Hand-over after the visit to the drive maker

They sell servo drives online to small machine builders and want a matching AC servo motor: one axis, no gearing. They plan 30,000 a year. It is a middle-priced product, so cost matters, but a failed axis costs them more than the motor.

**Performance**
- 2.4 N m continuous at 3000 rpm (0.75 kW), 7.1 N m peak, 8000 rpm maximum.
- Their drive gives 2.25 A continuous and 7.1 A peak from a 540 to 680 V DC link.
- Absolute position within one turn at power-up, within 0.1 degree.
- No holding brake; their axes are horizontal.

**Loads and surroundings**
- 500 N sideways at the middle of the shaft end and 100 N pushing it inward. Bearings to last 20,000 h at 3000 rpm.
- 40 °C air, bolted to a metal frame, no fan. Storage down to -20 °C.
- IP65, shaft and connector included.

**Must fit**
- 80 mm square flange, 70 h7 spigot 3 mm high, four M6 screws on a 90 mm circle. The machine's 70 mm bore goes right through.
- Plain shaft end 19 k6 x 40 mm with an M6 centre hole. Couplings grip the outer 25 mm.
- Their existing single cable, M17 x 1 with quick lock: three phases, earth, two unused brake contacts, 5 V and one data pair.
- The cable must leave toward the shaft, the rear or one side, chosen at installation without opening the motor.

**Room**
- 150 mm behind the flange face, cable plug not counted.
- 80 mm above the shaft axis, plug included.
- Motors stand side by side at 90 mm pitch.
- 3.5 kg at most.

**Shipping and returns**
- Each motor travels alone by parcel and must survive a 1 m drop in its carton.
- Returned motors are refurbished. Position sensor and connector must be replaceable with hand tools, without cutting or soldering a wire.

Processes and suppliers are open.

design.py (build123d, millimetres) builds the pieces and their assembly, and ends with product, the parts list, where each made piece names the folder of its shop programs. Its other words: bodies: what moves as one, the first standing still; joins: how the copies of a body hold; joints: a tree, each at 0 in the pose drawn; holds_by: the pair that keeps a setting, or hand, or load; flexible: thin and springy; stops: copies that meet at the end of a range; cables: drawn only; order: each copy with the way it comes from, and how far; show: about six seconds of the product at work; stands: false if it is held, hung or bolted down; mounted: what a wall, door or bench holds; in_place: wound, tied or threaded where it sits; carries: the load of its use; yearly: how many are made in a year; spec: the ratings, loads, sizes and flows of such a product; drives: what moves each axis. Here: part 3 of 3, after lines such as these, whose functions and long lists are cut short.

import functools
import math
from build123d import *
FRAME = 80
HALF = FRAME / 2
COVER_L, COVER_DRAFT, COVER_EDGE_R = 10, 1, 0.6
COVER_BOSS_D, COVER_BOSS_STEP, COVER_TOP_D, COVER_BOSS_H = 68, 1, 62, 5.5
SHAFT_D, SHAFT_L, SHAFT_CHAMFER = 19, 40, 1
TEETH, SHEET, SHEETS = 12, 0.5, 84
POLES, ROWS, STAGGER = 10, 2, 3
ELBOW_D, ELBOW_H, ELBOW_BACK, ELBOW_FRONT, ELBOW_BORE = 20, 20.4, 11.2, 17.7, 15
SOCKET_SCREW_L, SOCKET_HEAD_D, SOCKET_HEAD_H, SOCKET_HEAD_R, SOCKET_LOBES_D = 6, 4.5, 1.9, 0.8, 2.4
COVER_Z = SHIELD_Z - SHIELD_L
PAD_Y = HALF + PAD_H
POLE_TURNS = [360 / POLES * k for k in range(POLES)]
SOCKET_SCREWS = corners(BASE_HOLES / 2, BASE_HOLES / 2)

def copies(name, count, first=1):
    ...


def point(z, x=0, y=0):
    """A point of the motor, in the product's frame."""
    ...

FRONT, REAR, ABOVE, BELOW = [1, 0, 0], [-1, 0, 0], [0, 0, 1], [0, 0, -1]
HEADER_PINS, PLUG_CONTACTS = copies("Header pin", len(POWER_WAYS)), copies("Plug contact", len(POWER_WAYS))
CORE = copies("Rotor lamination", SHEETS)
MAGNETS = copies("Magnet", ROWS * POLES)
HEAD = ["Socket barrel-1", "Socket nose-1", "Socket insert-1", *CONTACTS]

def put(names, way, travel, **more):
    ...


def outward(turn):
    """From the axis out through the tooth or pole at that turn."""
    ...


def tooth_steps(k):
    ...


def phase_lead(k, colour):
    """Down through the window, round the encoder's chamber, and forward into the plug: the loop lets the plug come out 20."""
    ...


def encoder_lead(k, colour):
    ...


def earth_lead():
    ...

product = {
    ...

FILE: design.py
    # Supply, from a drive of its own (380 to 480 V three-phase in, safe torque off), through the socket:
    #   U, V, W  215 V, 2.25 A, 7.1 A peak: three 0.75 mm2 leads to the plug on the winding board, which joins four coils a phase in star
    #            the drive switches them from a link of 540 to 680 V, limits current and heat, and holds the fuses
    #   PE       0.75 mm2 lead to a screw of its own in the rear shield
    #   encoder  5 V, 0.1 A and one RS-485 pair: four 0.14 mm2 leads to the plug on the encoder board
    #   brake    both pins stay free: there is no brake, fan or winding sensor, and the drive's stop cuts the phases
    "cables": [
        *(phase_lead(k, colour) for k, colour in enumerate(("black plastic", "brown plastic", "grey plastic"))),
        earth_lead(),
        *(encoder_lead(k, colour) for k, colour in enumerate(("blue plastic", "green plastic", "yellow plastic", "red plastic"))),
    ],
    "order": [
        {"put": ["Housing-1"]},
        {"group": "stator", "steps": [
            *(step for k in range(TEETH) for step in tooth_steps(k)),
            # the teeth slide into each other's dovetails round a mandrel, and the ring takes its board
            {"group": "links", "steps": [{"put": ["Winding board-1"]}, put(["Power header-1", *HEADER_PINS], REAR, 5)]},
            put("@links", REAR, 10),
        ]},
        put("@stator", REAR, 75),  # into the warm housing, with the top tooth's groove on the rib
        {"put": ["Winding resin-1"], "in_place": "poured"},
        put(["Front bearing inner ring-1", "Front bearing outer ring-1"], FRONT, 25),
        {"group": "rotor", "steps": [
            {"put": ["Shaft-1"]},
            put("Balance disc-1", REAR, 80),
            {"group": "core", "steps": [{"put": CORE[:1]}, *(put(sheet, REAR, 3) for sheet in CORE[1:])]},
            put("@core", REAR, 80),
            *(put(magnet, outward(POLE_TURNS[n % POLES] + STAGGER * (0.5 - n // POLES)), 10) for n, magnet in enumerate(MAGNETS)),
            put("Balance disc-2", REAR, 40),
            {"put": ["Magnet band-1"], "in_place": "wound"},
            # the rotor is spun on its bearing seats, and balanced in these two planes to G2.5: 2.4 g mm at 8000 rpm
            put("Balancing putty-1", FRONT, 5), put("Balancing putty-2", REAR, 5),
            put(["Rear bearing inner ring-1", "Rear bearing outer ring-1"], REAR, 20),
        ]},
        put("@rotor", REAR, 135),
        put("Shaft circlip-1", FRONT, 50),
        {"group": "shield", "steps": [
            {"put": ["Rear shield-1"]},
            put("Shield O-ring-1", FRONT, 6), put("Cover O-ring-1", REAR, 6),
            put("Shim ring-1", FRONT, 22), put("Wave washer-1", FRONT, 22), put("Bearing O-ring-1", FRONT, 14),
        ]},
        put("@shield", REAR, 25),
        put(copies("Shield screw", 4), REAR, 40),
        {"group": "seal", "steps": [{"put": ["Seal carrier-1"]}, put("Shaft seal-1", FRONT, 10)]},
        put("Front O-ring-1", FRONT, 45), put("@seal", FRONT, 45), put(copies("Front screw", 4), FRONT, 15),
        # the socket comes wired, with its head open on the leads; earth terminal, encoder plug and the three bare power contacts drop through the pad's hole, one after another
        put("Socket O-ring-1", ABOVE, 5),
        put(["Socket base-1", "Socket elbow-1", "Swivel O-ring-1"], ABOVE, 10),
        *({"put": [f"Socket screw-{n + 1}"], "path": [[0, 0, SOCKET_SCREW_L + 0.05], [x, y, 0]]} for n, (x, y) in enumerate(SOCKET_SCREWS)),
        put(HEAD, FRONT, 30),  # along its own axis, while the leads are drawn down into their loop
        # the power plug is too long to turn under that hole: the contacts are drawn out to the rear and clicked into it there, black in the keyed tower, then brown, then grey
        {"group": "plug", "steps": [{"put": ["Power plug-1"]}, put(PLUG_CONTACTS, REAR, 25)]},
        put("@plug", REAR, 30),
        put("Earth terminal-1", REAR, 15), put("Earth washer-1", REAR, 15), put("Earth screw-1", REAR, 20),
        put("Hub stud-1", REAR, 20), put("Encoder hub-1", REAR, 20), put("Encoder magnet-1", REAR, 10),
        {"group": "carrier", "steps": [{"put": ["Encoder carrier-1"]}, put(copies("Ear sleeve", 3), REAR, 5)]},
        put("@carrier", REAR, 20), put(copies("Carrier washer", 3), REAR, 15), put(copies("Carrier screw", 3), REAR, 25),
        {"group": "board", "steps": [{"put": ["Encoder board-1"]}, put("Encoder socket-1", REAR, 5)]},
        put("@board", REAR, 10), put(copies("Board screw", 3), REAR, 12), put("Encoder plug-1", ABOVE, 6),
        put("Encoder cover-1", REAR, 20), put(copies("Cover screw", 4), REAR, 25),
        # on the test stand the sensor calibrates itself at a steady speed; then its error table and the angle of commutation are stored
        put("Red dot-1", ABOVE, 5), put("Rating plate-1", [0, 1, 0], 5),
    ],
    "show": [
        {"move": {"swivel": 180}, "seconds": 1.2},
        {"move": {"shaft": 90}, "seconds": 0.5},
        {"move": {"shaft": 180}, "seconds": 0.5},
        {"move": {"shaft": -180}, "seconds": 0.8},
        {"move": {"shaft": 1440}, "seconds": 2.2, "steady": True},
        {"move": {"swivel": 0}, "seconds": 1},
    ],
    "carries": [{"on": ["Shaft-1"], "newtons": 500}],
    "stands": False,
    "mounted": ["Housing-1"],
    "spec": {
        "size": [SHAFT_L - COVER_Z + COVER_L + COVER_BOSS_H, FRAME, HALF + PAD_Y + ELBOW_H + ELBOW_D / 2],
        "grams": 3000,
        "mates": [["Housing-1", "PCD 90"], ["Shaft-1", "M6"]],
        "volts": 215, "watts": 750, "ip": 65,
        "loads": [{"on": "Shaft-1", "newtons": 500, "way": BELOW, "at": point(SHAFT_L / 2)}, {"on": "Shaft-1", "newtons": 100, "way": REAR, "at": point(SHAFT_L)},
                  {"joint": "shaft", "newton_metres": 7.1}],
    },
}
